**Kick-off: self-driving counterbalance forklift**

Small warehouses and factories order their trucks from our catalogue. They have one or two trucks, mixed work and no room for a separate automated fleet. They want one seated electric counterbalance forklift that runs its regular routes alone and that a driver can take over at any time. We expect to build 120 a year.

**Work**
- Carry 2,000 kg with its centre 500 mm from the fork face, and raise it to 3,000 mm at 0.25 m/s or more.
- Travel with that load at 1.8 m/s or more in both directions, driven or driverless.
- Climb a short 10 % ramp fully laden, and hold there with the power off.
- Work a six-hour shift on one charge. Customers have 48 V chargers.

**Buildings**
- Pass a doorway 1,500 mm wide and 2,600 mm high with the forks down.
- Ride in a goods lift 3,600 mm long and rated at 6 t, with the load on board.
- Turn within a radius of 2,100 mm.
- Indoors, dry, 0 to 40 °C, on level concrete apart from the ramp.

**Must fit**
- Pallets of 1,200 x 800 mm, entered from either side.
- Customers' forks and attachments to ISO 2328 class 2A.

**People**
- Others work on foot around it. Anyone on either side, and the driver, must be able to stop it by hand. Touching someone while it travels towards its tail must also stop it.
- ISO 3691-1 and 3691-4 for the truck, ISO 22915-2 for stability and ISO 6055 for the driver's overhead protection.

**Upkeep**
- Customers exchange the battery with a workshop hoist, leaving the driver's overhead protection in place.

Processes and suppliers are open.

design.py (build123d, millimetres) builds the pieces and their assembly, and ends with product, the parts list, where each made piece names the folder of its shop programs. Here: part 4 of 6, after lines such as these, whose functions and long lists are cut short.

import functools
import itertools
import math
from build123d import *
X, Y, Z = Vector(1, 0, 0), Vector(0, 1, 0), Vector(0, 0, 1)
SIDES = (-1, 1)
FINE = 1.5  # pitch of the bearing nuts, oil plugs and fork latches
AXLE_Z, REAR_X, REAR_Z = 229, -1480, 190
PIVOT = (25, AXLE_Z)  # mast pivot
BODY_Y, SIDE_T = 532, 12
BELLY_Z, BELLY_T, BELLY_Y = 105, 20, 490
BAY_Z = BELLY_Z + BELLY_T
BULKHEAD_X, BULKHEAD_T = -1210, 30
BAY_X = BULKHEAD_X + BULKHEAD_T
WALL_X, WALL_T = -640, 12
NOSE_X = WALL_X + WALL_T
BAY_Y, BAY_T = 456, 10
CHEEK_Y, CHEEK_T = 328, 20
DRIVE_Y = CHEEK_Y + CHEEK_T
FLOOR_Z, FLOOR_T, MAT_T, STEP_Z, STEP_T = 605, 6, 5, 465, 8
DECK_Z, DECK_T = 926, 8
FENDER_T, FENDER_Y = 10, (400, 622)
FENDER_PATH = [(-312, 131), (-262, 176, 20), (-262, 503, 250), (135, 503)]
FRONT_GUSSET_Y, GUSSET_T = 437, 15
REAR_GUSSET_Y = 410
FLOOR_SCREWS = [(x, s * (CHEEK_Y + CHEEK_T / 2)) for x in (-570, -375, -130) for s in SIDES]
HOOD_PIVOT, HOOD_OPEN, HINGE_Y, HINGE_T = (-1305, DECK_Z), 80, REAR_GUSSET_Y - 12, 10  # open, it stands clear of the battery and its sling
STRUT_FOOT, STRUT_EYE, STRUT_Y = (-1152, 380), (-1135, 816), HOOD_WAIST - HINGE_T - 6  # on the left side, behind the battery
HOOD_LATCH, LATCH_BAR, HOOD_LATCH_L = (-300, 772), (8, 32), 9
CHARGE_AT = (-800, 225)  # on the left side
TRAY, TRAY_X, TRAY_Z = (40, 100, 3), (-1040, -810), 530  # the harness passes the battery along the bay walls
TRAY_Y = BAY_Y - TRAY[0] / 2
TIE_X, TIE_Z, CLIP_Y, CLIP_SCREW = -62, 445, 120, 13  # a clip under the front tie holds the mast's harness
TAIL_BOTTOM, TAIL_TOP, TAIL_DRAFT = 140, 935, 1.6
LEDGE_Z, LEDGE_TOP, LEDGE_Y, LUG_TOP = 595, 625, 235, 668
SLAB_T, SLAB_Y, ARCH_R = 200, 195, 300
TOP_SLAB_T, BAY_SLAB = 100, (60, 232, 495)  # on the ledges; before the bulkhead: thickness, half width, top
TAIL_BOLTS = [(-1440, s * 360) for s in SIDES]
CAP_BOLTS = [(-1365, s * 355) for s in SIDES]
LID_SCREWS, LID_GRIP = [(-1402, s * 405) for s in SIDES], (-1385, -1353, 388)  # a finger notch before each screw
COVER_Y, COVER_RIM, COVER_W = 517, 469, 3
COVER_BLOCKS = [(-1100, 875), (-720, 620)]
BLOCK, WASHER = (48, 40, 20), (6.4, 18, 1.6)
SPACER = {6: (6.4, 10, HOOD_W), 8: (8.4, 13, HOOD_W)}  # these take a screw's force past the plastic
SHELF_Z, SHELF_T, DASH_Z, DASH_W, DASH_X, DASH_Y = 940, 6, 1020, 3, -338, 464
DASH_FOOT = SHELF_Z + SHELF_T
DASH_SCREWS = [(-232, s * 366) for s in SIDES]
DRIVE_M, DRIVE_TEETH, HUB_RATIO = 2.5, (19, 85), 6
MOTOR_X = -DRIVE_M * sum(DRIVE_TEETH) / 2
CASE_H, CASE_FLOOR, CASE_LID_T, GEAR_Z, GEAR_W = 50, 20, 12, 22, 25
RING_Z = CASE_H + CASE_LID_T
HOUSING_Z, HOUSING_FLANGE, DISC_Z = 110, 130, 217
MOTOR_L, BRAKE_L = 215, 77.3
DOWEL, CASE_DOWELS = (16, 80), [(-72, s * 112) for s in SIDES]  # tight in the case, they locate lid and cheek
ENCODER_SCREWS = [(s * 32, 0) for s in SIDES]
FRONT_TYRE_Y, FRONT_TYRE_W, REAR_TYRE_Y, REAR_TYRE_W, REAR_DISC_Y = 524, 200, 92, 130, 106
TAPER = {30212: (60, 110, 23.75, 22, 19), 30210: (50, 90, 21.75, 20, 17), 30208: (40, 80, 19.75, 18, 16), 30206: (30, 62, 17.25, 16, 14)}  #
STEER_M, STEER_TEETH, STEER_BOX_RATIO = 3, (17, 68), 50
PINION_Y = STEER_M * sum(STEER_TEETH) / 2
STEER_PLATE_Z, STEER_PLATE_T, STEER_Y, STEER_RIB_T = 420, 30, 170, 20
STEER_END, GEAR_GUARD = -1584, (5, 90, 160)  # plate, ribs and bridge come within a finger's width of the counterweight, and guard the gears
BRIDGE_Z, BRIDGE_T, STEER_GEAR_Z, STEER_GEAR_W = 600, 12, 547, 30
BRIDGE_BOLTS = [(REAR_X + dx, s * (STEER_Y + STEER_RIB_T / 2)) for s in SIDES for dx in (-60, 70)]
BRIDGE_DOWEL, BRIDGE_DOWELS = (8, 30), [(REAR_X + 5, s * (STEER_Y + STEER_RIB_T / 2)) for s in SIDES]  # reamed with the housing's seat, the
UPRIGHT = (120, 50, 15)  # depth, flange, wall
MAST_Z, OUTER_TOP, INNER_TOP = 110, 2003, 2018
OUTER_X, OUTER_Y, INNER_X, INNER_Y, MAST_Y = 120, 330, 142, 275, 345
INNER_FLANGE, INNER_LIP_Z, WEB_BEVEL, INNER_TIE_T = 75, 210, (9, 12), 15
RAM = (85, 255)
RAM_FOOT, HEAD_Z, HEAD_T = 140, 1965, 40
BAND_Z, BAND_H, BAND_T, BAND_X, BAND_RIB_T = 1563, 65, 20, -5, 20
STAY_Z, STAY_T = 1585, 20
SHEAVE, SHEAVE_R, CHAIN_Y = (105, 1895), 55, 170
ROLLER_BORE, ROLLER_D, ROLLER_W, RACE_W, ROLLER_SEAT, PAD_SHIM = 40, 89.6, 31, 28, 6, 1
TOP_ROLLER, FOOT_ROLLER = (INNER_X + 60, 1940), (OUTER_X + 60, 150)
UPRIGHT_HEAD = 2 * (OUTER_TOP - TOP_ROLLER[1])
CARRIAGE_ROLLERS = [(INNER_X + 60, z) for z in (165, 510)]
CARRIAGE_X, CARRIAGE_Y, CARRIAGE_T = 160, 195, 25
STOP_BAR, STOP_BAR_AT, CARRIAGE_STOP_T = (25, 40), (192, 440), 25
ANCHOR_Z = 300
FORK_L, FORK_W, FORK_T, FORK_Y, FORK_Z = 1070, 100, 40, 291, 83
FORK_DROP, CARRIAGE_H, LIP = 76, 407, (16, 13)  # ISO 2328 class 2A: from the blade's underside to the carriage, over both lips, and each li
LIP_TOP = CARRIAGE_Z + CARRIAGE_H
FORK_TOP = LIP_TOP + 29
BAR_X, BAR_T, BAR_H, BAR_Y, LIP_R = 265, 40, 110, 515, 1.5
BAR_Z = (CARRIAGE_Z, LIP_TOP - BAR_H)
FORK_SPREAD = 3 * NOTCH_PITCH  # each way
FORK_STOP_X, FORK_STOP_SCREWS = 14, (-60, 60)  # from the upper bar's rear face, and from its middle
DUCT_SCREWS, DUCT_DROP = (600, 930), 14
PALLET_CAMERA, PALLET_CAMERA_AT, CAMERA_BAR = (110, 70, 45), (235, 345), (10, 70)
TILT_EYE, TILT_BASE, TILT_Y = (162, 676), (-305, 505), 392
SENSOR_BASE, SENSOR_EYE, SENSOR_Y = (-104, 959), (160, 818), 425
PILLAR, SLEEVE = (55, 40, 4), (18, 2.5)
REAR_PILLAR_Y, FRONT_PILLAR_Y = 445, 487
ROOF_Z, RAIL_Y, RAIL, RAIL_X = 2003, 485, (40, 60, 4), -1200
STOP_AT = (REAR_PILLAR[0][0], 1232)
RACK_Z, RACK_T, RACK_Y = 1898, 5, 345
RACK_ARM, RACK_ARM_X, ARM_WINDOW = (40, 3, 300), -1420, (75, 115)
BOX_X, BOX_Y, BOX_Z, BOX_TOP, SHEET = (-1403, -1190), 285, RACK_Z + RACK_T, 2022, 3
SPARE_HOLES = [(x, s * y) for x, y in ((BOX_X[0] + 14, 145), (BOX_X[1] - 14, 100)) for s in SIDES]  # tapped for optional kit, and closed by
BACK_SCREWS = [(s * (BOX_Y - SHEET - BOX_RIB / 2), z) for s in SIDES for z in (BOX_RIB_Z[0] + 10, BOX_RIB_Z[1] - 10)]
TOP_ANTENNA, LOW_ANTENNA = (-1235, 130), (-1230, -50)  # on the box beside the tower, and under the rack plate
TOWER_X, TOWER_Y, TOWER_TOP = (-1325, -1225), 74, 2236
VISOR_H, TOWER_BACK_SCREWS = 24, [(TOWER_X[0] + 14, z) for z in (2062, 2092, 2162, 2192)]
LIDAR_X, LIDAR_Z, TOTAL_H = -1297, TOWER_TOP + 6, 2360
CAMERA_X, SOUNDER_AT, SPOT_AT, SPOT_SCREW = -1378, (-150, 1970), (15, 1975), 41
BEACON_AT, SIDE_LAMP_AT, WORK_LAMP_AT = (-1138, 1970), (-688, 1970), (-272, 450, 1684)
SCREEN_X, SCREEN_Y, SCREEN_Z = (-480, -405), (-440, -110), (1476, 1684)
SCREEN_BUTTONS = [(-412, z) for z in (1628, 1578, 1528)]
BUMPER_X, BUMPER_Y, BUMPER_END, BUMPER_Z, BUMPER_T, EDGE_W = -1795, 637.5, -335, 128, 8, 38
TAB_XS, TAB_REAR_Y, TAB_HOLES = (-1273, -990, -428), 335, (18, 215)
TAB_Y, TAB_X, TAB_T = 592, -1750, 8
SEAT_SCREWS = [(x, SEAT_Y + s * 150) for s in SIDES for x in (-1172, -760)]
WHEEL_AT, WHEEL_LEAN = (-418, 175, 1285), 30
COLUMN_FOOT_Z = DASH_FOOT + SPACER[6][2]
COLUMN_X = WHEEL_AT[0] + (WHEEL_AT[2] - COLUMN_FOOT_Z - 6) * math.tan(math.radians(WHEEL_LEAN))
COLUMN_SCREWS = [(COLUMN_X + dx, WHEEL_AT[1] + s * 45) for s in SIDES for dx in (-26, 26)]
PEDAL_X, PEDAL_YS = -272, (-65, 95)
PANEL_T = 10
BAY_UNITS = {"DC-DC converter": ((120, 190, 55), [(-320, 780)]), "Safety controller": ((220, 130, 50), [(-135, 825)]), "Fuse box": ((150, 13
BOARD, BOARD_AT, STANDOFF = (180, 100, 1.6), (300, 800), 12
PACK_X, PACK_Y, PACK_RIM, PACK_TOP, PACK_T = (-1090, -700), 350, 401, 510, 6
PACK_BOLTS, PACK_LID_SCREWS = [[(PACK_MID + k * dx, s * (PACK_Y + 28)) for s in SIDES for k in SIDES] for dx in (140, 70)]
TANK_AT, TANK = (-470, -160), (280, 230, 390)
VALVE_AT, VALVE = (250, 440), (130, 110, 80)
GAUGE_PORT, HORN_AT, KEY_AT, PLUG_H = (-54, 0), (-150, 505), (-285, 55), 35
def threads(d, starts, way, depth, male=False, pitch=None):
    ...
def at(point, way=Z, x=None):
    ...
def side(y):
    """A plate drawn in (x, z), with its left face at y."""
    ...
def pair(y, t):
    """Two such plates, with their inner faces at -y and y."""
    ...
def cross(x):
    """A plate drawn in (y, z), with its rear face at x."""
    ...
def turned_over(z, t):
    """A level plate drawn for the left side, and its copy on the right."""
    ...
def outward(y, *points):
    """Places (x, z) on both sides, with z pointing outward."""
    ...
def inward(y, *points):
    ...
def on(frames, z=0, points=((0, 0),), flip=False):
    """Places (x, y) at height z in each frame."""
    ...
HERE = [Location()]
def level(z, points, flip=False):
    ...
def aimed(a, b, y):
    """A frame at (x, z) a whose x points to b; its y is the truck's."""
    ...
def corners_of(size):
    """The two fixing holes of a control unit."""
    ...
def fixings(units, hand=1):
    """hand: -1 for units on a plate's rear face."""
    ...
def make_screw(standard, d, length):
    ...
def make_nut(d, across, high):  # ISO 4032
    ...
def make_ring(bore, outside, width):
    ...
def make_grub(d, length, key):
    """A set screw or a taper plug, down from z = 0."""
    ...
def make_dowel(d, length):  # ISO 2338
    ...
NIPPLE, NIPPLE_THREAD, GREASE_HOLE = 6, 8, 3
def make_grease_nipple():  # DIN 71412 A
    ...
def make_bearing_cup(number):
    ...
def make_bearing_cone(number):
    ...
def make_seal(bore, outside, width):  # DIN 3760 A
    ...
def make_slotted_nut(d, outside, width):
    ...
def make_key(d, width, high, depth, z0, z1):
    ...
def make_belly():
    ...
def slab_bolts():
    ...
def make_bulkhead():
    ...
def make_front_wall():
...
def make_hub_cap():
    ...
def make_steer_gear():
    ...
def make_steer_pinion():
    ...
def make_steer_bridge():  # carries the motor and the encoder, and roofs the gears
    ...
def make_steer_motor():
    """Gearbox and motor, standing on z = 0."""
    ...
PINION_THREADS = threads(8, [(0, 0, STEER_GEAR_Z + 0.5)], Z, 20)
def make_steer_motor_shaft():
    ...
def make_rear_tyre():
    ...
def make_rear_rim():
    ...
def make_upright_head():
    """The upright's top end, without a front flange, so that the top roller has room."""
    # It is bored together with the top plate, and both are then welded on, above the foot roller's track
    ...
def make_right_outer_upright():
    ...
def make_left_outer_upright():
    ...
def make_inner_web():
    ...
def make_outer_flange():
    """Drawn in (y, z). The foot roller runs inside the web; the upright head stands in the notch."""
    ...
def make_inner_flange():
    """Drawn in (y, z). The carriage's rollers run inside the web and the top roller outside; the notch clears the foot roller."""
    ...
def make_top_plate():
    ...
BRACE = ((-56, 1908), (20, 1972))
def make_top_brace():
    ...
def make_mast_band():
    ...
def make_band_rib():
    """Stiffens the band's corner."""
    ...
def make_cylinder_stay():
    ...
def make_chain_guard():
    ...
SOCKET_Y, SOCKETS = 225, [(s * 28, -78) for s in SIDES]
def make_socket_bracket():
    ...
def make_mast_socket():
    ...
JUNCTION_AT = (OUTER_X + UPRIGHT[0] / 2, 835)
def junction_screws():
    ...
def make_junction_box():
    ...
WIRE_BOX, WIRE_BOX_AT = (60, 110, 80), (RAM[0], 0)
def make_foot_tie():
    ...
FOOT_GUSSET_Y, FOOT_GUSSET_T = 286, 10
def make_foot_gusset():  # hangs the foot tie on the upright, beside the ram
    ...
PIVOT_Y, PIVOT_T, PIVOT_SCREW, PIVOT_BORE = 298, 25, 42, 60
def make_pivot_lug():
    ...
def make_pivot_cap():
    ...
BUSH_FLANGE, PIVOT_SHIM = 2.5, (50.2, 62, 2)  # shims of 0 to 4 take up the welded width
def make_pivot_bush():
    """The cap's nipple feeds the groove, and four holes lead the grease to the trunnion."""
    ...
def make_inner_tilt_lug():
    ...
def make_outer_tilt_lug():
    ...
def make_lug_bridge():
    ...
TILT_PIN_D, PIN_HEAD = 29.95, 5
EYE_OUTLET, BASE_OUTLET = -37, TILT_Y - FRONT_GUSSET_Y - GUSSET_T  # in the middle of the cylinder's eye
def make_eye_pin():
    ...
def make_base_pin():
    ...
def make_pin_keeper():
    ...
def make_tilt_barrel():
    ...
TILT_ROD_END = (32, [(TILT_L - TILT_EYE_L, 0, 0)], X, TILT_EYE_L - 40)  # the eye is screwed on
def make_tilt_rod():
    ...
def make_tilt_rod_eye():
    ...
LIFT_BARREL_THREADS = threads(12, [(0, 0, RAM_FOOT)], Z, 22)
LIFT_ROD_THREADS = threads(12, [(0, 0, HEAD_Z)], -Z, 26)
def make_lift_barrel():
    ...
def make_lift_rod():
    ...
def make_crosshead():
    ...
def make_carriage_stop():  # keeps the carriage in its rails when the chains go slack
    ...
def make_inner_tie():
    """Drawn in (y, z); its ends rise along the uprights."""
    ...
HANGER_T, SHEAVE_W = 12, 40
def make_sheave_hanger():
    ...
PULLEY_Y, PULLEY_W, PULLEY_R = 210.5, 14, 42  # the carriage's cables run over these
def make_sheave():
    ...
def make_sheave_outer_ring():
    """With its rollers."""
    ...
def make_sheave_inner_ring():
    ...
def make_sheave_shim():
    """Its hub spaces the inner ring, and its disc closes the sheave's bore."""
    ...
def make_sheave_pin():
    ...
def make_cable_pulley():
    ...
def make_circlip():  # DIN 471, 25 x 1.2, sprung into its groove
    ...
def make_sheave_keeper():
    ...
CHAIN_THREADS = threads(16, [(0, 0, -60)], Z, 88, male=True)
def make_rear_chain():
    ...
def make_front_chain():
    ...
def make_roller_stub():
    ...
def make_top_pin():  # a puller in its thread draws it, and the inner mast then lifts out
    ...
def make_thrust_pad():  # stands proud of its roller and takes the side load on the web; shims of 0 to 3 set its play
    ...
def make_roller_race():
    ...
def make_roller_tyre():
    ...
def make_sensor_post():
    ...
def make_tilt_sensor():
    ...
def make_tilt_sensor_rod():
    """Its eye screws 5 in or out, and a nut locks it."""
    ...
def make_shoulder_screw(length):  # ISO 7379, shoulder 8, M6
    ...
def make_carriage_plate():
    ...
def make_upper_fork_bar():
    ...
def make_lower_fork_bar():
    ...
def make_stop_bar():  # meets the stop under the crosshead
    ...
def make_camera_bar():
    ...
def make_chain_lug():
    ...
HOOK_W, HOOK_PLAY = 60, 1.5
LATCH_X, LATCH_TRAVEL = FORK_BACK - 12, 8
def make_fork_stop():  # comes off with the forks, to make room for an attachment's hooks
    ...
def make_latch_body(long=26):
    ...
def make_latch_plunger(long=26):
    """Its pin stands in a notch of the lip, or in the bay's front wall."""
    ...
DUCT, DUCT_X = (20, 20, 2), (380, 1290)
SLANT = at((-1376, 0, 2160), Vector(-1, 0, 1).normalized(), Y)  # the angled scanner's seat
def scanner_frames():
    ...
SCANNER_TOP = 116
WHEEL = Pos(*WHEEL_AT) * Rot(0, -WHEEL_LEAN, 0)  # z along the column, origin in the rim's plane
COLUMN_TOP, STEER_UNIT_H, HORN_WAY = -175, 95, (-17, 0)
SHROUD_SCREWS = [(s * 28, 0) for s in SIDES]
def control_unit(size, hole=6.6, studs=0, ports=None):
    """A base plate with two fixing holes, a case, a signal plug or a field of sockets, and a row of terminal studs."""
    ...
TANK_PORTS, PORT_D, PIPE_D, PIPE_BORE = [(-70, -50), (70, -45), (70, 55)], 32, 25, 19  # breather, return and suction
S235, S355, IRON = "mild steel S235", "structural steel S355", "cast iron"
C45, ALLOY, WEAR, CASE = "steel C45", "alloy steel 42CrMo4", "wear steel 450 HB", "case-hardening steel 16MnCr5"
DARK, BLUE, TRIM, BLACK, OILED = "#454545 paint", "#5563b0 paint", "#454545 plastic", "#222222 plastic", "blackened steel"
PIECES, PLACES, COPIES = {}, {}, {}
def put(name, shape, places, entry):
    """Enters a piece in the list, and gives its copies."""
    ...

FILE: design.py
def uses(name, places):
    """The places of a standard part that serves in several spots; the copies of each use go by its name."""
    numbers = itertools.count(1)
    COPIES.update({use: [f"{name}-{next(numbers)}" for _ in spots] for use, spots in places.items()})
    return [spot for spots in places.values() for spot in spots]


def made(material=S235, finish=DARK, **more):
    return {"material": material, "finish": finish, **more}


def bought(what, finish, grams, material="steel", threads=()):
    return {"bought": what, "finish": finish, "material": material, "grams": grams, **({"threads": list(threads)} if threads else {})}


def screws(name, standard, d, length, places, finish=OILED):
    """Class 8.8, put in with medium thread locker; in plastics, dry."""
    return put(name, make_screw(standard, d, length), places, {"bought": f"{standard} M{d}x{length}", "finish": finish})


def taper(number, grams):
    return bought("single-row tapered roller bearing {1} x {2} x {3} ({0} J2)".format(number, *TAPER[number][:3]), "ground steel", grams, "bearing steel 100Cr6")


def seal(*size):
    return bought("radial shaft seal DIN 3760 A {} x {} x {}".format(*size), "black rubber", size[1] // 2, "rubber NBR")


def lock_nut(size, d, width, grams):
    return bought(f"self-locking slotted nut KMK {size}, M{d} x 1.5", OILED, grams, threads=threads(d, [(0, 0, 0)], Z, width, pitch=FINE))


def shoulder_screw(length, grams):
    return bought(f"shoulder screw ISO 7379 8 x {length}, M6", "zinc steel", grams, threads=threads(6, [(0, 0, -length)], -Z, 10, True))


def key(size):
    return bought(f"parallel key DIN 6885 A {size[1]} x {size[2]} x {size[5] - size[4]}, tempered", "ground steel", round(size[1] * size[2] * (size[5] - size[4]) * 0.007), ALLOY)


def grommet(hole, wall):
    return bought(f"push-in cable bush for a {hole} mm hole, {wall} long", "black rubber", round(hole * (wall + 5) * 0.008, 1), "rubber EPDM")


def spacer(size):
    return bought("steel spacer ring {} x {} x {}".format(*size), "zinc steel", round((size[1] ** 2 - size[0] ** 2) * size[2] * 0.006, 1))


def male(thread):
    return threads(thread[0], [(0, 0, thread[1])], Z, thread[2] - thread[1], True, FINE)


def astern(x, *points):
    """Places (y, z) on a face that looks to the rear."""
    return [at((x, y, z), -X, -Y) for y, z in points]


def ahead(x, *points):
    return [at((x, y, z), X) for y, z in points]


def lengthwise(x, z, *ys):
    return ahead(x, *[(y, z) for y in ys])


def crosswise(x, y, z):
    return at((x, -y, z), Y)


def flanges(x):
    """The rear and the front flange of both uprights whose rear face is at x."""
    return [Pos(x + dx, 0, 0) * Rot(0, 0, 90 - 90 * s) * cross(-UPRIGHT[2] / 2) for dx in (UPRIGHT[2] / 2, UPRIGHT[0] - UPRIGHT[2] / 2) for s in SIDES]


def keepers(y, pin):
    return [at((pin[0], s * y, pin[1]), Y * s, Vector(keeper_screw((0, 0))[0], 0, keeper_screw((0, 0))[1])) for s in SIDES]


def cover_blocks(y, *points):
    return [Plane((x, s * y, z), x_dir=Y * s, z_dir=X).location * Pos(0, 0, -BLOCK[2] / 2) for s in SIDES for x, z in points]


def copies(*names):
    return [copy for name in names for copy in COPIES[name]]


def share(k, n, *names):
    """The k-th of n equal shares of the copies of each piece."""
    return [c for name in names for each in [len(COPIES[name]) // n] for c in copies(name)[k * each:(k + 1) * each]]


def joined(kind, a, *others):
    """Joins the copies of a to those of each other piece, side by side."""
    out = []
    for b in others:
        first, second = (copies(n) if n in COPIES else [n] for n in (a, b))
        n = max(len(first), len(second))
        out += [[first[k * len(first) // n], second[k * len(second) // n], kind] for k in range(n)]
    return out


def fit(way, travel, *names):
    """A step of the order: these pieces, copies or @groups come from that way."""
    return {"put": [c for n in names for c in (copies(n) if n in COPIES else [n])], "from": list(way), "travel": travel}


def start(*names):
    return {"put": [c for n in names for c in (copies(n) if n in COPIES else [n])]}


def axial(travel, *names):
    """Steps for pieces or copies that come from their own +z side: from -z if travel is negative."""
    ways = {}
    for copy in start(*names)["put"]:
        name, _, k = copy.rpartition("-")
        way = Plane(PLACES[name][int(k) - 1]).z_dir * math.copysign(1, travel)
        ways.setdefault(tuple(round(v, 4) + 0.0 for v in way), []).append(copy)
    return [fit(way, abs(travel), *some) for way, some in ways.items()]


def tighten(*names):
    """Steps for screws: each comes along its axis, by a little more than its length."""
    length = lambda copy: int(PIECES[copy.rpartition("-")[0]]["bought"].rpartition("x")[2])
    return axial(max(map(length, start(*names)["put"])) + 2, *names)


def group(name, *steps):
    return {"group": name, "steps": flat(steps)}


def flat(steps):
    return [s for step in steps for s in (flat(step) if isinstance(step, list) else [step])]


def cable(d, finish, body, *points):
    """Straight runs through the points, with a bend at each; a point stays on the body named last."""
    held = []
    for p in points:
        if isinstance(p, str):
            body = p
        else:
            held.append((body, Vector(*p)))
    legs = [b - a for (_, a), (_, b) in zip(held, held[1:])]
    through = [(*held[0], legs[0])]
    room = [leg.length * (0.49 if 0 < k < len(legs) - 1 else 0.95) for k, leg in enumerate(legs)]
    for k, ((body, p), before, after) in enumerate(zip(held[1:], legs, legs[1:])):
        reach = min(8 * d, *room[k:k + 2])
        through += [(body, p - before.normalized() * reach, before), (body, p + after.normalized() * reach, after)]
    through.append((*held[-1], legs[-1]))
    return {"d": d, "finish": finish, "through": [[body, [round(v, 2) for v in p], [round(v, 4) for v in way.normalized()]] for body, p, way in through]}


if __name__ == "__main__":
    HEX, CAP, BUTTON = "ISO4017", "ISO4762", "ISO7380"
    drives = [at((0, s * DRIVE_Y, AXLE_Z), Y * s) for s in SIDES]
    motors = on(drives, 0, [(MOTOR_X, 0)])
    brakes = on(motors, -MOTOR_L, flip=True)
    front_wheels = on(drives, FRONT_TYRE_Y - DRIVE_Y)
    post = [Pos(REAR_X, 0, 0)]
    geared_post = post[0] * Rot(0, 0, 180 / STEER_TEETH[1])
    pinion = Pos(REAR_X, PINION_Y, 0) * Rot(0, 0, -90)
    hubs = [at((REAR_X, 0, REAR_Z), Y * s) for s in SIDES]
    bridge_top = BRIDGE_Z + BRIDGE_T
    encoders = on(brakes, BRAKE_L) + on(post, bridge_top)
    large_bearings = on(drives, HUB_BEARING_Z[1]) + on(post, POST_BEARING_Z[0], flip=True)
    small_bearings = on(drives, HUB_BEARING_Z[0], flip=True) + on(post, POST_BEARING_Z[1])
    nut_seat, post_nut_seat, rear_nut_seat = HUB_BEARING_Z[0] - TAPER[30210][2], STEER_GEAR_Z + STEER_GEAR_W, REAR_BEARING_Z[1] + TAPER[30206][2]
    tilts = [aimed(TILT_BASE, TILT_EYE, s * TILT_Y) for s in SIDES]
    tilt_sensor = aimed(SENSOR_BASE, SENSOR_EYE, -SENSOR_Y)
    strut, hood_latch = aimed(STRUT_FOOT, STRUT_EYE, STRUT_Y), ahead(LATCH_FACE, HOOD_LATCH)
    rams = [Pos(RAM[0], s * RAM[1], 0) * Rot(0, 0, -s * 90) for s in SIDES]
    ram_spots = [(RAM[0], s * RAM[1]) for s in SIDES]
    sheaves = outward(CHAIN_Y, SHEAVE)
    hanger_y = CHAIN_Y - SHEAVE_W / 2 - 1 - HANGER_T
    sheave_bearings = on(sheaves, 4) + on(sheaves, -4, flip=True)
    stubs = outward(INNER_Y, FOOT_ROLLER) + outward(CARRIAGE_Y + CARRIAGE_T, *CARRIAGE_ROLLERS)
    top_rollers = inward(OUTER_Y - UPRIGHT[2], TOP_ROLLER)
    races = on(stubs + top_rollers, ROLLER_SEAT)
    eye_pins, base_pins, sheave_pins = outward(TILT_Y - EYE_OUTLET, TILT_EYE), outward(FRONT_GUSSET_Y + GUSSET_T, TILT_BASE), inward(hanger_y, SHEAVE)
    rear_anchors, front_anchors = [[(SHEAVE[0] + dx, s * CHAIN_Y) for s in SIDES] for dx in (-SHEAVE_R, SHEAVE_R)]
    duct_y, duct_z = FORK_Y - FORK_W / 2 - DUCT[0] / 2, FORK_Z - DUCT_DROP
    ducts = [place * Rot(0, 0, 90 + 90 * s) for s, place in zip(SIDES, lengthwise(DUCT_X[0], duct_z, -duct_y, duct_y))]
    rack_arms = lengthwise(RACK_ARM_X, RACK_Z - RACK_ARM[0] / 2, 22 - RACK_Y, RACK_Y - 22)
    latches = level(FORK_TOP, [(LATCH_X, s * FORK_Y) for s in SIDES])
    clip = at((TIE_X + WALL_T / 2, CLIP_Y, TIE_Z), -Z, -Y)
    rail_z, outer_pillar = ROOF_Z - RAIL[1] / 2, FRONT_PILLAR_Y + PILLAR[1] / 2
    spots = astern(BOX_X[0], SPOT_AT) + [at((SIDE_LAMP_AT[0], s * outer_pillar, SIDE_LAMP_AT[1]), Y * s, X * -s) for s in SIDES]
    beacon = [at((BEACON_AT[0], RAIL_Y + RAIL[0] / 2, BEACON_AT[1]), Y)]
    stations = outward(REAR_PILLAR_Y + PILLAR[1] / 2, STOP_AT)
    work_lamps = [(WORK_LAMP_AT[0], s * WORK_LAMP_AT[1]) for s in SIDES]
    lidar, camera = Pos(LIDAR_X, 0, LIDAR_Z), Pos(CAMERA_X, 0, BOX_TOP)
    antennas = level(BOX_TOP, [TOP_ANTENNA]) + level(RACK_Z, [LOW_ANTENNA], True)
    corners = scanner_frames()
    scanners = [f * Rot(0, 0, 90) for f in on(corners, SCANNER_TOP - SHEET, flip=True)] + [SLANT]
    buttons = astern(SCREEN_X[0], *SCREEN_BUTTONS)
    key_switch = level(DASH_Z, [KEY_AT])
    tabs = [at((x, s * TAB_Y, 0), Z, Y * -s) for s in SIDES for x in TAB_XS] + [Pos(TAB_X, s * TAB_REAR_Y, 0) for s in SIDES]
    column_foot = Pos(COLUMN_X, WHEEL_AT[1], COLUMN_FOOT_Z)
    pedals = level(FLOOR_Z + FLOOR_T, [(PEDAL_X, y) for y in PEDAL_YS])
    panel_x = BULKHEAD_X - PANEL_T
    board = ahead(BAY_X, BOARD_AT)
    tank = [Pos(*TANK_AT, BAY_Z)]
    filter_head, suction = [place * Rot(0, 0, a) for place, a in zip(on(tank, TANK[2] + 2, TANK_PORTS[1:]), (135, 60))]
    socket = [at((CHARGE_AT[0], BODY_Y, CHARGE_AT[1]), Y)]
    pack_lid, deck_top = PACK_TOP + PACK_T, DECK_Z + DECK_T
    pallet_camera = ahead(PALLET_CAMERA_AT[0], (0, PALLET_CAMERA_AT[1]))

    # Sizes that serve in several spots
    large_button_screws = {
        "Floor screw": level(FLOOR_Z + FLOOR_T, FLOOR_SCREWS),
        "Eye keeper screw": outward(TILT_Y + 42, keeper_screw(TILT_EYE)),
        "Base keeper screw": outward(FRONT_GUSSET_Y + GUSSET_T + 5, keeper_screw(TILT_BASE)),
        "Work lamp screw": level(WORK_LAMP_AT[2] - 5, work_lamps, True),
        "Bumper screw": on(tabs, BUMPER_Z + BUMPER_T + TAB_T, [(TAB_HOLES[0], s * 20) for s in SIDES]),
    }
    cover_screws = {
        "Fork duct screw": inward(duct_y + DUCT[0] / 2 - DUCT[2], *[(x, duct_z) for x in DUCT_SCREWS]),
        "Dash screw": level(DASH_FOOT + DASH_W + WASHER[2], DASH_SCREWS),
        "Battery lid screw": level(pack_lid, PACK_LID_SCREWS),
        "Charge socket screw": on(socket, 4, [(s * 42, 0) for s in SIDES]),
    }
    small_cover_screws = {
        "Box back screw": astern(BOX_X[0], *BACK_SCREWS),
        "Shroud screw": on([WHEEL], COLUMN_TOP + STEER_UNIT_H + SHEET, SHROUD_SCREWS),
    }
    small_button_screws = {
        "Spot lamp screw": on(spots, 4, [(s * SPOT_SCREW, 0) for s in SIDES]),
        "Blanking screw": level(BOX_TOP, SPARE_HOLES),
        "Tower back screw": outward(TOWER_Y, *TOWER_BACK_SCREWS),
    }
    mounting_screws = {
        "Junction box screw": outward(OUTER_Y + 4, *junction_screws())[2:],
        "Pallet camera screw": on(pallet_camera, 6, corners_of(PALLET_CAMERA)),
        "Column screw": level(COLUMN_FOOT_Z + 6, COLUMN_SCREWS),
        "Bay unit screw": ahead(BAY_X + 6, *fixings(BAY_UNITS)),
        "Valve block screw": on(ahead(NOSE_X, VALVE_AT), 6, corners_of(VALVE)),
    }
    shoulder_screws = {
        "Hood pivot screw": inward(HINGE_Y, HOOD_PIVOT),
        "Strut eye screw": inward(STRUT_Y - 6, STRUT_EYE)[1:],
        "Strut foot screw": inward(STRUT_Y - 6, STRUT_FOOT)[1:],
        "Sensor eye screw": outward(SENSOR_Y + 6, SENSOR_EYE)[:1],
    }

    TRACTION = "AC induction traction motor 48 V, 5 kW, 2230 rpm, with shaft seal and temperature sensor"
    BRAKE = "spring-applied brake 35 N m with hand release, 24 V, bore 30, 165 x 77.3, flange"
    PLANETARY = f"planetary gearbox set {HUB_RATIO}:1, 1500 N m, ring 200"
    STEER_DRIVE = f"steering servo motor 48 V, 1 kW, with planetary gearbox {STEER_BOX_RATIO}:1"
    TILT_RAM = "hydraulic cylinder 70/32 x 60 (80 less a 20 mm spacer at the rod end), double acting, one-way throttle 0.8 mm in the rod-end port, bronze-bushed eyes for 30 mm pins, 200 bar"
    LIFT_RAM = "hydraulic cylinder 45/36 x 1479, single acting, hose-burst valve, 200 bar"
    ROLLER = f"sealed two-row mast roller bearing {ROLLER_BORE} x {ROLLER_D} x {ROLLER_W}"
    SHEAVE_BEARING, LATCH = "cylindrical roller bearing 25 x 52 x 15 (NJ 205 E), greased", "index plunger M16x1.5, pin 10, travel 8, with rest position"
    POTENTIOMETER = "rod potentiometer 150 mm, 5 V, with eyes, the rod's adjustable"
    STRUT, SHORT_LATCH = "gas spring 10/22, stroke 258, 600 N, with eyes 8", "index plunger M16x1.5, short, pin 10, travel 8, with rest position"
    LIDAR, SCANNER = "navigation lidar 360 deg, 24 V 10 W, on its levelling mount", "safety laser scanner 270 deg, PL d, 24 V 4 W"
    STATION = "emergency stop station 68 x 76, 40 mm head, 2 NC"
    FORK_ARM = "forged fork arm 1070 x 100 x 40, ISO 2328 class 2A, 1250 kg at 500, proof-tested to ISO 2330, tapped by its maker for a sensor duct"
    STOP, SELECTOR, START = "emergency stop button 22 mm, 40 mm head, 2 NC", "selector switch 22 mm, manual and automatic", "push button 22 mm, 1 NO"
    SPOT, BEACON, CAMERA, DISPLAY_UNIT = "red LED warning spot lamp 24 V 6 W", "green LED signal lamp 24 V 2 W", "depth camera 24 V 5 W", "touch screen 10 inch, 24 V 12 W, with spring clips for a 3 mm panel"
    ARMREST = "fingertip control armrest with stop button, 2 NC, CAN"
    WHEEL_SENSOR, PEDAL = "steer-by-wire sensor with friction brake and a slip ring for the horn button, CAN", "floor pedal with return spring and Hall sensor"
    PUMP = "hydraulic power unit: AC motor 48 V 13 kW, gear pump 29 L/min, 200 bar"

    assembly = Compound(children=[
        *put("Belly", make_belly(), Pos(0, 0, BELLY_Z), made(S355)),  # Belly
        *put("Bulkhead", make_bulkhead(), cross(BULKHEAD_X), made(S355)),  # Bulkhead
        *put("Front wall", make_front_wall(), cross(WALL_X), made(S355)),  # Front wall
        *put("Bay wall", make_bay_wall(), pair(BAY_Y, BAY_T), made(S355)),  # Bay wall
        *put("Cheek", make_cheek(), pair(CHEEK_Y, CHEEK_T), made(S355)),  # Cheek
        *put("Front tie", make_front_tie(), cross(TIE_X), made(S355)),  # Front tie
        *put("Keel bar", make_keel_bar(), crosswise(-60, CHEEK_Y, 106), made(S355)),  # Keel bar
        *put("Cable tray", make_cable_tray(), lengthwise(TRAY_X[0], TRAY_Z, -TRAY_Y, TRAY_Y), made()),  # Cable tray
        *put("Right side plate", make_right_side_plate(), HERE, made(S235, BLUE)),  # Right side plate
        *put("Left side plate", make_left_side_plate(), HERE, made(S235, BLUE)),  # Left side plate
        *put("Right fender", make_right_fender(), HERE, made(S235, BLUE)),  # Right fender
        *put("Left fender", make_left_fender(), HERE, made(S235, BLUE)),  # Left fender
        *put("Fender strap", make_fender_strap(), turned_over(FENDER_PATH[-1][1] + FENDER_T / 2, SHEET), made()),  # Fender strap
        *put("Right step", make_right_step(), HERE, made()),  # Right step
        *put("Left step", make_left_step(), HERE, made()),  # Left step
        *put("Front gusset", make_front_gusset(), pair(FRONT_GUSSET_Y, GUSSET_T), made(S355)),  # Front gusset
        *put("Rear gusset", make_rear_gusset(), pair(REAR_GUSSET_Y, GUSSET_T), made(S355)),  # Rear gusset

        *put("Steer plate", make_steer_plate(), Pos(0, 0, STEER_PLATE_Z), made(S355)),  # Steer plate
        *put("Steer rib", make_steer_rib(), pair(STEER_Y, STEER_RIB_T), made(S355)),  # Steer rib
        *put("Gear guard", make_gear_guard(), crosswise(STEER_END + GEAR_GUARD[0] / 2, GEAR_GUARD[2] / 2, STEER_PLATE_Z + STEER_PLATE_T + GEAR_GUARD[1] / 2), made()),  # Gear guard
        *put("Trunnion", make_trunnion(), outward(CHEEK_Y - TRUNNION_L, PIVOT), made(ALLOY)),  # Trunnion
        *put("Weight slab", make_weight_slab(), [turned_over(LEDGE_Z - k * SLAB_T, SLAB_T)[side_] for side_ in (0, 1) for k in (2, 1)], made(S235, BLUE)),  # Weight slab
        *put("Centre slab", make_centre_slab(), Pos(0, 0, STEER_PLATE_Z + STEER_PLATE_T), made(S235, BLUE)),  # Centre slab
        *put("Bay slab", make_bay_slab(), cross(BAY_X), made()),  # Bay slab
        *screws("Slab bolt", HEX, 20, 70, ahead(BAY_X, *slab_bolts())),  # Slab bolt
        *put("Counterweight", make_counterweight(), HERE, made(IRON, BLUE)),  # Counterweight
        *put("Top slab", make_top_slab(), turned_over(LEDGE_TOP, TOP_SLAB_T), made(S235, BLUE)),  # Top slab
        *screws("Counterweight bolt", HEX, 20, 160, level(LEDGE_TOP + TOP_SLAB_T, TAIL_BOLTS)),  # Counterweight bolt
        *put("Upper tail", make_upper_tail(), HERE, made(IRON)),  # Upper tail
        *screws("Upper tail bolt", HEX, 16, 70, level(LUG_TOP, CAP_BOLTS)),  # Upper tail bolt
        *put("Tail lid", make_tail_lid(), Pos(0, 0, TAIL_TOP), made()),  # Tail lid
        *screws("Tail lid screw", BUTTON, 8, 20, level(TAIL_TOP + SHEET, LID_SCREWS)),  # Tail lid screw
        *put("Deck", make_deck(), Pos(0, 0, DECK_Z), made()),  # Deck
        *put("Hood", make_hood(), HERE, made("ABS", TRIM)),  # Hood
        *put("Large spacer", make_ring(*SPACER[8]), level(deck_top, SEAT_SCREWS), spacer(SPACER[8])),  # Large spacer
        *put("Small spacer", make_ring(*SPACER[6]), level(DASH_FOOT, COLUMN_SCREWS), spacer(SPACER[6])),  # Small spacer
        *put("Hinge arm", make_hinge_arm(), pair(HINGE_Y + 0.2, HINGE_T), made(S355)),  # Hinge arm
        *put("Strut lug", make_strut_lug(), side(STRUT_Y + 6 + HINGE_T), made(S355)),  # Strut lug
        *put("Gas strut", make_gas_strut(), strut, bought(STRUT, BLACK, 420)),  # Gas strut
        *put("Gas strut rod", make_gas_strut_rod(), strut, bought(STRUT, "chrome", 270)),  # Gas strut rod
        *put("Strut post", make_strut_post(), inward(BAY_Y, STRUT_FOOT)[1], made()),  # Strut post
        *put("Latch bracket", make_latch_bracket(), side(HOOD_LATCH[0]), made()),  # Latch bracket
        *put("Hood latch body", make_latch_body(HOOD_LATCH_L), hood_latch, bought(SHORT_LATCH, "zinc steel", 22, threads=threads(16, [(0, 0, 0)], -Z, HOOD_LATCH_L, True, FINE))),  # Hood latch body
        *put("Hood latch plunger", make_latch_plunger(HOOD_LATCH_L), hood_latch, bought(SHORT_LATCH, BLACK, 28)),  # Hood latch plunger
        *put("Right side cover", make_right_side_cover(), at((0, -COVER_RIM, 0), -Y), made("ABS", TRIM)),  # Right side cover
        *put("Left side cover", make_left_side_cover(), at((0, COVER_RIM, 0), Y), made("ABS", TRIM)),  # Left side cover
        *put("Right cowl", make_right_cowl(), HERE, made("ABS", TRIM)),  # Right cowl
        *put("Left cowl", make_left_cowl(), HERE, made("ABS", TRIM)),  # Left cowl
        *put("Cover block", make_cover_block(), cover_blocks(BAY_Y + BAY_T, *COVER_BLOCKS), made("ABS", BLACK)),  # Cover block
        *screws("Side cover screw", CAP, 6, 25, inward(BAY_Y, *COVER_BLOCKS)),  # Side cover screw
        *put("Cover washer", make_ring(*WASHER), [cowl_seat(s) for s in SIDES] + level(DASH_FOOT + DASH_W, DASH_SCREWS), bought("large washer ISO 7093 M6", OILED, 3)),  # Cover washer
        *screws("Cowl screw", BUTTON, 6, 16, on([cowl_seat(s) for s in SIDES], WASHER[2])),  # Cowl screw
        *put("Floor", make_floor(), Pos(0, 0, FLOOR_Z), made()),  # Floor
        *put("Floor hatch", make_floor_hatch(), Pos(0, 0, FLOOR_Z), made()),  # Floor hatch
        *put("Floor mat", make_floor_mat(), Pos(0, 0, FLOOR_Z + FLOOR_T), made("rubber", "#484848 rubber")),  # Floor mat

        *put("Gear case", make_gear_case(), drives, made(IRON)),  # Gear case
        *put("Gear case lid", make_gear_case_lid(), on(drives, CASE_H), made(S355)),  # Gear case lid
        *screws("Gear case bolt", HEX, 10, 80, on(drives, RING_Z, case_bolts())),  # Gear case bolt
        *screws("Gear case screw", HEX, 10, 30, on(drives, RING_Z, CASE_SCREWS)),  # Gear case screw
        *put("Gear case dowel", make_dowel(*DOWEL), on(drives, RING_Z - DOWEL[1], CASE_DOWELS), {"bought": "ISO2338 {}x{}".format(*DOWEL)}),  # Gear case dowel
        *put("Oil plug", make_grub(12, 10, 6), [drive * port for drive, drain in zip(drives, OIL_PORTS) for port in (drain, LEVEL_PORT)], bought("taper screw plug DIN906 M12x1.5, steel, hexagon socket 6", OILED, 7, threads=threads(12, [(0, 0, 0)], -Z, 10, True, FINE))),  # Oil plug
        *put("Case breather", make_case_breather(), [drive * port for drive, port in zip(drives, OIL_PORTS[::-1])], bought("breather plug M12x1.5, taper thread", "brass", 25, "brass", threads(12, [(0, 0, 0)], -Z, 10, True, FINE))),  # Case breather
        *put("Traction stator", make_traction_stator(), motors, bought(TRACTION, "aluminium", 19000, threads=MOTOR_THREADS)),  # Traction stator
        *put("Traction rotor", make_traction_rotor(), motors, bought(TRACTION, "ground steel", 10000)),  # Traction rotor
        *screws("Traction motor screw", CAP, 8, 35, on(drives, CASE_FLOOR, MOTOR_SCREWS)),  # Traction motor screw
        *put("Brake body", make_brake_body(), brakes, bought(BRAKE, "zinc steel", 6960, threads=BRAKE_THREADS)),  # Brake body
        *put("Brake disc", make_brake_disc(), brakes, bought(BRAKE, OILED, 578)),  # Brake disc
        *put("Brake key", make_key(*BRAKE_KEY), brakes, key(BRAKE_KEY)),  # Brake key
        *screws("Brake screw", CAP, 8, 90, on(brakes, BRAKE_L, BRAKE_SCREWS)),  # Brake screw
        *put("Encoder", make_encoder(), encoders, bought("absolute hollow-shaft encoder 36 mm, bore 10, 24 V, CAN", BLACK, 80, "aluminium")),  # Encoder
        *screws("Encoder screw", CAP, 4, 10, on(encoders, 3, ENCODER_SCREWS)),  # Encoder screw
        *put("Drive pinion", make_drive_pinion(), motors, made(ALLOY, OILED)),  # Drive pinion
        *put("Drive pinion key", make_key(*PINION_KEY), motors, key(PINION_KEY)),  # Drive pinion key
        *put("Drive gear", make_drive_gear(), drives, made(ALLOY, OILED)),  # Drive gear
        *put("Drive gear key", make_key(*GEAR_KEY), drives, key(GEAR_KEY)),  # Drive gear key
        *put("Ball bearing outer ring", make_ring(34.2, 52, 15), on(drives, CASE_FLOOR - 15), {"bought": "BEARING 6205"}),  # Ball bearing outer ring
        *put("Ball bearing inner ring", make_ring(25, 33.6, 15), on(drives, CASE_FLOOR - 15), {"bought": "BEARING 6205"}),  # Ball bearing inner ring
        *put("Planetary ring", make_planetary_ring(), drives, bought(PLANETARY, OILED, 5600)),  # Planetary ring
        *put("Planetary sun", make_planetary_sun(), drives, bought(PLANETARY, "ground steel", 480)),  # Planetary sun
        *put("Planetary carrier", make_planetary_carrier(), drives, bought(PLANETARY, "ground steel", 3500)),  # Planetary carrier
        *put("Hub housing", make_hub_housing(), drives, made(C45)),  # Hub housing
        *screws("Hub housing bolt", CAP, 12, 80, on(drives, HOUSING_FLANGE, HUB_BOLTS)),  # Hub housing bolt
        *put("Hub shaft", make_hub_shaft(), drives, made(ALLOY, "zinc steel", threads=male(HUB_THREAD))),  # Hub shaft
        *put("Large bearing cup", make_bearing_cup(30212), large_bearings, taper(30212, 290)),  # Large bearing cup
        *put("Large bearing cone", make_bearing_cone(30212), large_bearings, taper(30212, 590)),  # Large bearing cone
        *put("Small bearing cup", make_bearing_cup(30210), small_bearings, taper(30210, 178)),  # Small bearing cup
        *put("Small bearing cone", make_bearing_cone(30210), small_bearings, taper(30210, 362)),  # Small bearing cone
        *put("Shaft seal", make_seal(75, 110, 10), on(drives, 195.5, flip=True) + on(post, 404), seal(75, 110, 10)),  # Shaft seal
        *put("Thrust washer", make_ring(45.2, 64, 4), on(drives, nut_seat, flip=True) + on(post, post_nut_seat), bought("support washer DIN 988 45 x 64 x 4", "ground steel", 50)),  # Thrust washer
        *put("Lock nut", make_slotted_nut(45, 65, 13), on(drives, nut_seat - 4, flip=True) + on(post, post_nut_seat + 4), lock_nut(9, 45, 13, 140)),  # Lock nut
        *put("Front rim", make_front_rim(), front_wheels, bought("wheel rim 6.50F-10, 5 x M16 on 160", "#6a6a6a paint", 11000)),  # Front rim
        *put("Front tyre", make_front_tyre(), front_wheels, bought("solid tyre 200/50-10", "#1e1e1e rubber", 24000, "rubber")),  # Front tyre
        *screws("Front wheel bolt", HEX, 16, 30, on(drives, DISC_Z + 12, WHEEL_BOLTS), "zinc steel"),  # Front wheel bolt

        *put("Steer housing", make_steer_housing(), post, made(C45)),  # Steer housing
        *screws("Steer housing bolt", HEX, 12, 45, level(STEER_PLATE_Z + STEER_PLATE_T, steer_bolts())),  # Steer housing bolt
        *put("Steer post", make_steer_post(), geared_post, made(S355, OILED, threads=male(POST_THREAD))),  # Steer post
        *put("Setting ring", make_ring(*SETTING_RING), on(post, POST_SHOULDER), bought("support and shim rings DIN 988 50 x 58, pack of 4.75 mm", "ground steel", 25)),  # Setting ring
        *put("Steer leg", make_steer_leg(), post[0] * side(LEG_T / 2), made(S355, OILED)),  # Steer leg
        *put("Rear axle", make_rear_axle(), hubs[0], made(S355, OILED, threads=male(AXLE_THREAD) + male((25, -AXLE_THREAD[1], -AXLE_THREAD[2])))),  # Rear axle
        *put("Steer gear", make_steer_gear(), geared_post, made(ALLOY, "steel")),  # Steer gear
        *put("Steer gear key", make_key(*STEER_KEY), geared_post, key(STEER_KEY)),  # Steer gear key
        *put("Steer pinion", make_steer_pinion(), pinion, made(ALLOY, OILED)),  # Steer pinion
        *put("Steer pinion key", make_key(*STEER_PINION_KEY), pinion, key(STEER_PINION_KEY)),  # Steer pinion key
        *put("Steer pinion washer", make_ring(9, 28, 3), on([pinion], STEER_GEAR_Z, flip=True), bought("extra large washer ISO 7094 M8", "zinc steel", 13)),  # Steer pinion washer
        *screws("Steer pinion screw", HEX, 8, 20, on([pinion], STEER_GEAR_Z - 3, flip=True)),  # Steer pinion screw
        *put("Steer bridge", make_steer_bridge(), Pos(0, 0, BRIDGE_Z), made(S355)),  # Steer bridge
        *put("Bridge dowel", make_dowel(*BRIDGE_DOWEL), level(bridge_top - BRIDGE_DOWEL[1], BRIDGE_DOWELS), {"bought": "ISO2338 {}x{}".format(*BRIDGE_DOWEL)}),  # Bridge dowel
        *screws("Steer bridge bolt", HEX, 10, 30, level(bridge_top, BRIDGE_BOLTS)),  # Steer bridge bolt
        *put("Steer motor", make_steer_motor(), on([pinion], bridge_top), bought(STEER_DRIVE, BLACK, 8200, threads=STEER_MOTOR_THREADS)),  # Steer motor
        *put("Steer motor shaft", make_steer_motor_shaft(), pinion, bought(STEER_DRIVE, "ground steel", 550, threads=PINION_THREADS)),  # Steer motor shaft
        *screws("Steer motor screw", CAP, 8, 25, on([pinion], BRIDGE_Z, STEER_MOTOR_SCREWS, True)),  # Steer motor screw
        *put("Rear hub", make_rear_hub(), hubs, made(C45, "#6a6a6a paint")),  # Rear hub
        *put("Rear inner cup", make_bearing_cup(30208), on(hubs, REAR_BEARING_Z[0], flip=True), taper(30208, 140)),  # Rear inner cup
        *put("Rear inner cone", make_bearing_cone(30208), on(hubs, REAR_BEARING_Z[0], flip=True), taper(30208, 280)),  # Rear inner cone
        *put("Rear outer cup", make_bearing_cup(30206), on(hubs, REAR_BEARING_Z[1]), taper(30206, 80)),  # Rear outer cup
        *put("Rear outer cone", make_bearing_cone(30206), on(hubs, REAR_BEARING_Z[1]), taper(30206, 150)),  # Rear outer cone
        *put("Rear seal", make_seal(50, 80, 8), on(hubs, 25.5), seal(50, 80, 8)),  # Rear seal
        *put("Rear washer", make_ring(25.2, 40, 3), on(hubs, rear_nut_seat), bought("support washer DIN 988 25 x 40 x 3", "ground steel", 18)),  # Rear washer
        *put("Rear lock nut", make_slotted_nut(25, 38, 9), on(hubs, rear_nut_seat + 3), lock_nut(5, 25, 9, 35)),  # Rear lock nut
        *put("Hub cap", make_hub_cap(), hubs, made("aluminium 6061-T6", "aluminium")),  # Hub cap
        *put("Rear rim", make_rear_rim(), on(hubs, REAR_TYRE_Y), bought("wheel rim 4.00E-9, 5 x M12 on 140", "#6a6a6a paint", 6500)),  # Rear rim
        *put("Rear tyre", make_rear_tyre(), on(hubs, REAR_TYRE_Y), bought("solid tyre 140/55-9", "#1e1e1e rubber", 10500, "rubber")),  # Rear tyre
        *screws("Rear wheel bolt", HEX, 12, 22, on(hubs, REAR_DISC_Y + 10, REAR_WHEEL_BOLTS), "zinc steel"),  # Rear wheel bolt

        *put("Right outer upright", make_right_outer_upright(), Pos(OUTER_X + UPRIGHT[0] / 2, -OUTER_Y, MAST_Z), made(S355)),  # Right outer upright
        *put("Left outer upright", make_left_outer_upright(), Pos(OUTER_X + UPRIGHT[0] / 2, OUTER_Y, MAST_Z) * Rot(0, 0, 180), made(S355)),  # Left outer upright
        *put("Upright head", make_upright_head(), [Pos(OUTER_X + UPRIGHT[0] / 2, s * OUTER_Y, TOP_ROLLER[1] + s * UPRIGHT_HEAD / 2) * Rot(90 + 90 * s, 0, 0) for s in SIDES], made(S355)),  # Upright head
        *put("Outer flange", make_outer_flange(), flanges(OUTER_X), made(WEAR)),  # Outer flange
        *put("Top plate", make_top_plate(), pair(MAST_Y, 20), made(S355)),  # Top plate
        *put("Top brace", make_top_brace(), aimed(*BRACE, 0), made(S355)),  # Top brace
        *put("Mast band", make_mast_band(), Pos(0, 0, BAND_Z + BAND_H / 2), made(S355)),  # Mast band
        *put("Band rib", make_band_rib(), turned_over(BAND_Z + 5, BAND_RIB_T), made(S355)),  # Band rib
        *put("Cylinder stay", make_cylinder_stay(), turned_over(STAY_Z, STAY_T), made(S355)),  # Cylinder stay
        *put("Chain guard", make_chain_guard(), level(STAY_Z + STAY_T, [(BAND_X + BAND_T / 2 + 4.5, s * 210) for s in SIDES]), made()),  # Chain guard
        *put("Socket bracket", make_socket_bracket(), ahead(BAND_X + BAND_T / 2, *[(s * SOCKET_Y, STAY_Z) for s in SIDES]), made()),  # Socket bracket
        *put("Mast socket", make_mast_socket(), astern(BAND_X + BAND_T / 2, *[(s * SOCKET_Y + y, STAY_Z + z) for s in SIDES for y, z in SOCKETS]), bought("bulkhead coupling M16, 8 poles, screened, IP67", "zinc steel", 45, "brass", threads(16, [(0, 0, 0)], -Z, 14, True))),  # Mast socket
        *put("Junction box", make_junction_box(), outward(OUTER_Y, JUNCTION_AT)[1], bought("steel terminal box 88 x 170 x 174, IP65", DARK, 1600)),  # Junction box
        *put("Foot tie", make_foot_tie(), Pos(0, 0, MAST_Z), made(S355)),  # Foot tie
        *put("Foot gusset", make_foot_gusset(), pair(FOOT_GUSSET_Y, FOOT_GUSSET_T), made(S355)),  # Foot gusset
        *put("Pivot lug", make_pivot_lug(), pair(PIVOT_Y, PIVOT_T), made(S355)),  # Pivot lug
        *put("Pivot cap", make_pivot_cap(), [Pos(PIVOT[0], 0, PIVOT[1]) * p for p in pair(PIVOT_Y, PIVOT_T)], made(S355)),  # Pivot cap
        *put("Pivot bush", make_pivot_bush(), outward(PIVOT_Y, PIVOT), made("phosphor bronze", "bronze")),  # Pivot bush
        *put("Pivot shim", make_ring(*PIVOT_SHIM), outward(PIVOT_Y + PIVOT_T + BUSH_FLANGE, PIVOT), bought("shim rings DIN 988 50 x 62, pack of 2 mm", "ground steel", 16)),  # Pivot shim
        *screws("Pivot cap screw", CAP, 10, 65, level(PIVOT[1] - 45, [(PIVOT[0] + k * PIVOT_SCREW, s * (PIVOT_Y + PIVOT_T / 2)) for s in SIDES for k in SIDES], True)),  # Pivot cap screw
        *put("Inner tilt lug", make_inner_tilt_lug(), pair(MAST_Y, 25), made(S355)),  # Inner tilt lug
        *put("Outer tilt lug", make_outer_tilt_lug(), pair(TILT_Y + 22, 15), made(S355)),  # Outer tilt lug
        *put("Lug bridge", make_lug_bridge(), outward(TILT_Y - 22, (TILT_EYE[0] + 60, TILT_EYE[1] - 45)), made(S355)),  # Lug bridge
        *put("Tilt barrel", make_tilt_barrel(), tilts, bought(TILT_RAM, DARK, 10000)),  # Tilt barrel
        *put("Tilt rod", make_tilt_rod(), tilts, bought(TILT_RAM, "chrome", 2700, threads=threads(*TILT_ROD_END, True, FINE))),  # Tilt rod
        *put("Tilt rod eye", make_tilt_rod_eye(), tilts, bought(TILT_RAM, DARK, 1500, threads=threads(*TILT_ROD_END, False, FINE))),  # Tilt rod eye
        *put("Eye pin", make_eye_pin(), eye_pins, made(CASE, "#e6c21a paint")),  # Eye pin
        *put("Base pin", make_base_pin(), base_pins, made(CASE, "#e6c21a paint")),  # Base pin
        *put("Grease nipple", make_grease_nipple(), on(base_pins + eye_pins, PIN_HEAD) + level(PIVOT[1] - 45, [(PIVOT[0], s * (PIVOT_Y + PIVOT_T / 2)) for s in SIDES], True) + on(sheave_pins, PIN_HEAD), bought("grease nipple DIN 71412 A M6", "zinc steel", 3, threads=threads(NIPPLE, [(0, 0, 0)], -Z, 5.5, True))),  # Grease nipple
        *put("Pin keeper", make_pin_keeper(), keepers(TILT_Y + 37, TILT_EYE) + keepers(FRONT_GUSSET_Y + GUSSET_T, TILT_BASE), made(S235, "#e6c21a paint")),  # Pin keeper
        *put("Sensor post", make_sensor_post(), outward(OUTER_Y, SENSOR_EYE)[0], made()),  # Sensor post
        *put("Tilt sensor", make_tilt_sensor(), tilt_sensor, bought(POTENTIOMETER, "#d8d8d8 paint", 220, "aluminium")),  # Tilt sensor
        *put("Tilt sensor rod", make_tilt_sensor_rod(), tilt_sensor, bought(POTENTIOMETER, "stainless steel", 55)),  # Tilt sensor rod
        *put("Sensor base screw", make_shoulder_screw(25), inward(SENSOR_Y - 6, SENSOR_BASE)[0], shoulder_screw(25, 16)),  # Sensor base screw
        *put("Lift barrel", make_lift_barrel(), rams, bought(LIFT_RAM, DARK, 17500, threads=LIFT_BARREL_THREADS)),  # Lift barrel
        *put("Lift rod", make_lift_rod(), rams, bought(LIFT_RAM, "chrome", 14500, threads=LIFT_ROD_THREADS)),  # Lift rod
        *screws("Barrel foot screw", CAP, 12, 50, level(MAST_Z, ram_spots, True)),  # Barrel foot screw
        *screws("Rod head screw", HEX, 12, 60, level(HEAD_Z + HEAD_T, ram_spots)),  # Rod head screw
        *put("Height encoder", control_unit(WIRE_BOX), Pos(*WIRE_BOX_AT, RAM_FOOT), bought("draw-wire encoder 3.5 m, 24 V, CAN", BLACK, 650, "aluminium")),  # Height encoder
        *screws("Height encoder screw", CAP, 6, 20, on([Pos(*WIRE_BOX_AT, RAM_FOOT)], 6, corners_of(WIRE_BOX))),  # Height encoder screw
        *put("Top pin", make_top_pin(), outward(OUTER_Y, TOP_ROLLER), made(ALLOY, OILED)),  # Top pin
        *put("Top pin screw", make_grub(8, 20, 4), level(TOP_ROLLER[1] + ROLLER_BORE / 2 + 20, [(TOP_ROLLER[0], s * (MAST_Y + 10)) for s in SIDES]), {"bought": "ISO4026 M8x20", "finish": OILED}),  # Top pin screw
        *put("Top roller shim", make_ring(ROLLER_BORE + 0.2, 50, ROLLER_SEAT), top_rollers, spacer((ROLLER_BORE + 0.2, 50, ROLLER_SEAT))),  # Top roller shim
        *put("Inner web", make_inner_web(), [Pos(INNER_X + UPRIGHT[0] / 2, s * INNER_Y, MAST_Z) * Rot(0, 0, 90 + 90 * s) for s in SIDES], made(S355)),  # Inner web
        *put("Inner flange", make_inner_flange(), flanges(INNER_X), made(WEAR)),  # Inner flange
        *put("Crosshead", make_crosshead(), Pos(0, 0, HEAD_Z), made(S355)),  # Crosshead
        *put("Carriage stop", make_carriage_stop(), side(CARRIAGE_STOP_T / 2), made(S355)),  # Carriage stop
        *put("Inner tie", make_inner_tie(), ahead(INNER_X - INNER_TIE_T, (0, 295), (0, 900)), made(S355)),  # Inner tie
        *put("Sheave hanger", make_sheave_hanger(), [pair(y, HANGER_T)[k] for k in (0, 1) for y in (hanger_y, CHAIN_Y + SHEAVE_W / 2 + 1)], made(S355)),  # Sheave hanger
        *put("Sheave", make_sheave(), sheaves, made(C45, OILED)),  # Sheave
        *put("Sheave outer ring", make_sheave_outer_ring(), sheave_bearings, bought(SHEAVE_BEARING, "ground steel", 105, "bearing steel 100Cr6")),  # Sheave outer ring
        *put("Sheave inner ring", make_sheave_inner_ring(), sheave_bearings, bought(SHEAVE_BEARING, "ground steel", 35, "bearing steel 100Cr6")),  # Sheave inner ring

        *put("Sheave shim", make_sheave_shim(), on(sheaves, 19) + on(sheaves, -19, flip=True), bought("bearing sealing washer 25 x 52, with 2 mm hub", "zinc steel", 13)),  # Sheave shim
        *put("Sheave pin", make_sheave_pin(), sheave_pins, made(S355, "zinc steel")),  # Sheave pin
        *put("Cable pulley", make_cable_pulley(), outward(PULLEY_Y, SHEAVE), made("acetal (POM)", BLACK)),  # Cable pulley
        *put("Pulley circlip", make_circlip(), outward(PULLEY_Y + PULLEY_W / 2 + 0.4, SHEAVE), bought("shaft circlip DIN 471 25 x 1.2, groove 23.9 x 1.3", "blackened spring steel", 1.8, "spring steel")),  # Pulley circlip
        *put("Sheave keeper", make_sheave_keeper(), [at((SHEAVE[0], s * hanger_y, SHEAVE[1]), Y * -s, X * s) for s in SIDES], made(S235, "zinc steel")),  # Sheave keeper
        *screws("Sheave keeper screw", HEX, 6, 16, inward(hanger_y - 5, (SHEAVE[0], SHEAVE[1] + 35))),  # Sheave keeper screw
        *put("Rear chain", make_rear_chain(), level(STAY_Z + STAY_T, rear_anchors), bought("leaf chain BL634 with anchor M16, fixed fall", OILED, 900, threads=CHAIN_THREADS)),  # Rear chain
        *put("Front chain", make_front_chain(), level(ANCHOR_Z + STAY_T, front_anchors), bought("leaf chain BL634 with anchor M16, carriage fall", OILED, 380, threads=CHAIN_THREADS)),  # Front chain
        *put("Anchor nut", make_nut(16, 24, 14.8), level(STAY_Z, rear_anchors, True) + level(ANCHOR_Z, front_anchors, True), {"bought": "ISO4032 M16"}),  # Anchor nut
        *put("Anchor lock nut", make_nut(16, 24, 14.8), level(STAY_Z + STAY_T, rear_anchors) + level(ANCHOR_Z + STAY_T, front_anchors), {"bought": "ISO4032 M16"}),  # Anchor lock nut
        *put("Roller stub", make_roller_stub(), stubs, made(S355, OILED)),  # Roller stub
        *put("Mast roller race", make_roller_race(), races, bought(ROLLER, "ground steel", 350)),  # Mast roller race
        *put("Mast roller", make_roller_tyre(), races, bought(ROLLER, "ground steel", 820)),  # Mast roller
        *put("Pad shim", make_ring(ROLLER_BORE + 0.2, 50, PAD_SHIM), on(races, RACE_W), bought("shim rings DIN 988 40 x 50, pack of 1 mm", "ground steel", 5)),  # Pad shim
        *put("Thrust pad", make_thrust_pad(), on(races, RACE_W + PAD_SHIM), made("acetal (POM)", BLACK)),  # Thrust pad

        *put("Carriage plate", make_carriage_plate(), pair(CARRIAGE_Y, CARRIAGE_T), made(S355)),  # Carriage plate
        *put("Lower fork bar", make_lower_fork_bar(), crosswise(BAR_X + BAR_T / 2, BAR_Y, BAR_Z[0] + BAR_H / 2), made(S355)),  # Lower fork bar
        *put("Upper fork bar", make_upper_fork_bar(), at((BAR_X + BAR_T / 2, BAR_Y, BAR_Z[1] + BAR_H / 2), -Y), made(S355)),  # Upper fork bar
        *put("Stop bar", make_stop_bar(), crosswise(STOP_BAR_AT[0], CARRIAGE_Y, STOP_BAR_AT[1]), made(S355)),  # Stop bar
        *put("Fork stop", make_fork_stop(), crosswise(BAR_X + FORK_STOP_X, FORK_Y - FORK_SPREAD - HOOK_W / 2, LIP_TOP - LIP[1] + 10), made(S355)),  # Fork stop
        *screws("Fork stop screw", CAP, 6, 30, level(LIP_TOP - LIP[1] + 20, [(BAR_X + FORK_STOP_X, y) for y in FORK_STOP_SCREWS])),  # Fork stop screw
        *put("Chain lug", make_chain_lug(), turned_over(ANCHOR_Z, STAY_T), made(S355)),  # Chain lug
        *put("Camera bar", make_camera_bar(), crosswise(PALLET_CAMERA_AT[0] - CAMERA_BAR[0] / 2, CARRIAGE_Y, PALLET_CAMERA_AT[1]), made()),  # Camera bar
        *put("Pallet camera", control_unit(PALLET_CAMERA), pallet_camera, bought("3D camera for pallets and obstacles, power over Ethernet 24 V 6 W, IP67", BLACK, 450, "aluminium")),  # Pallet camera
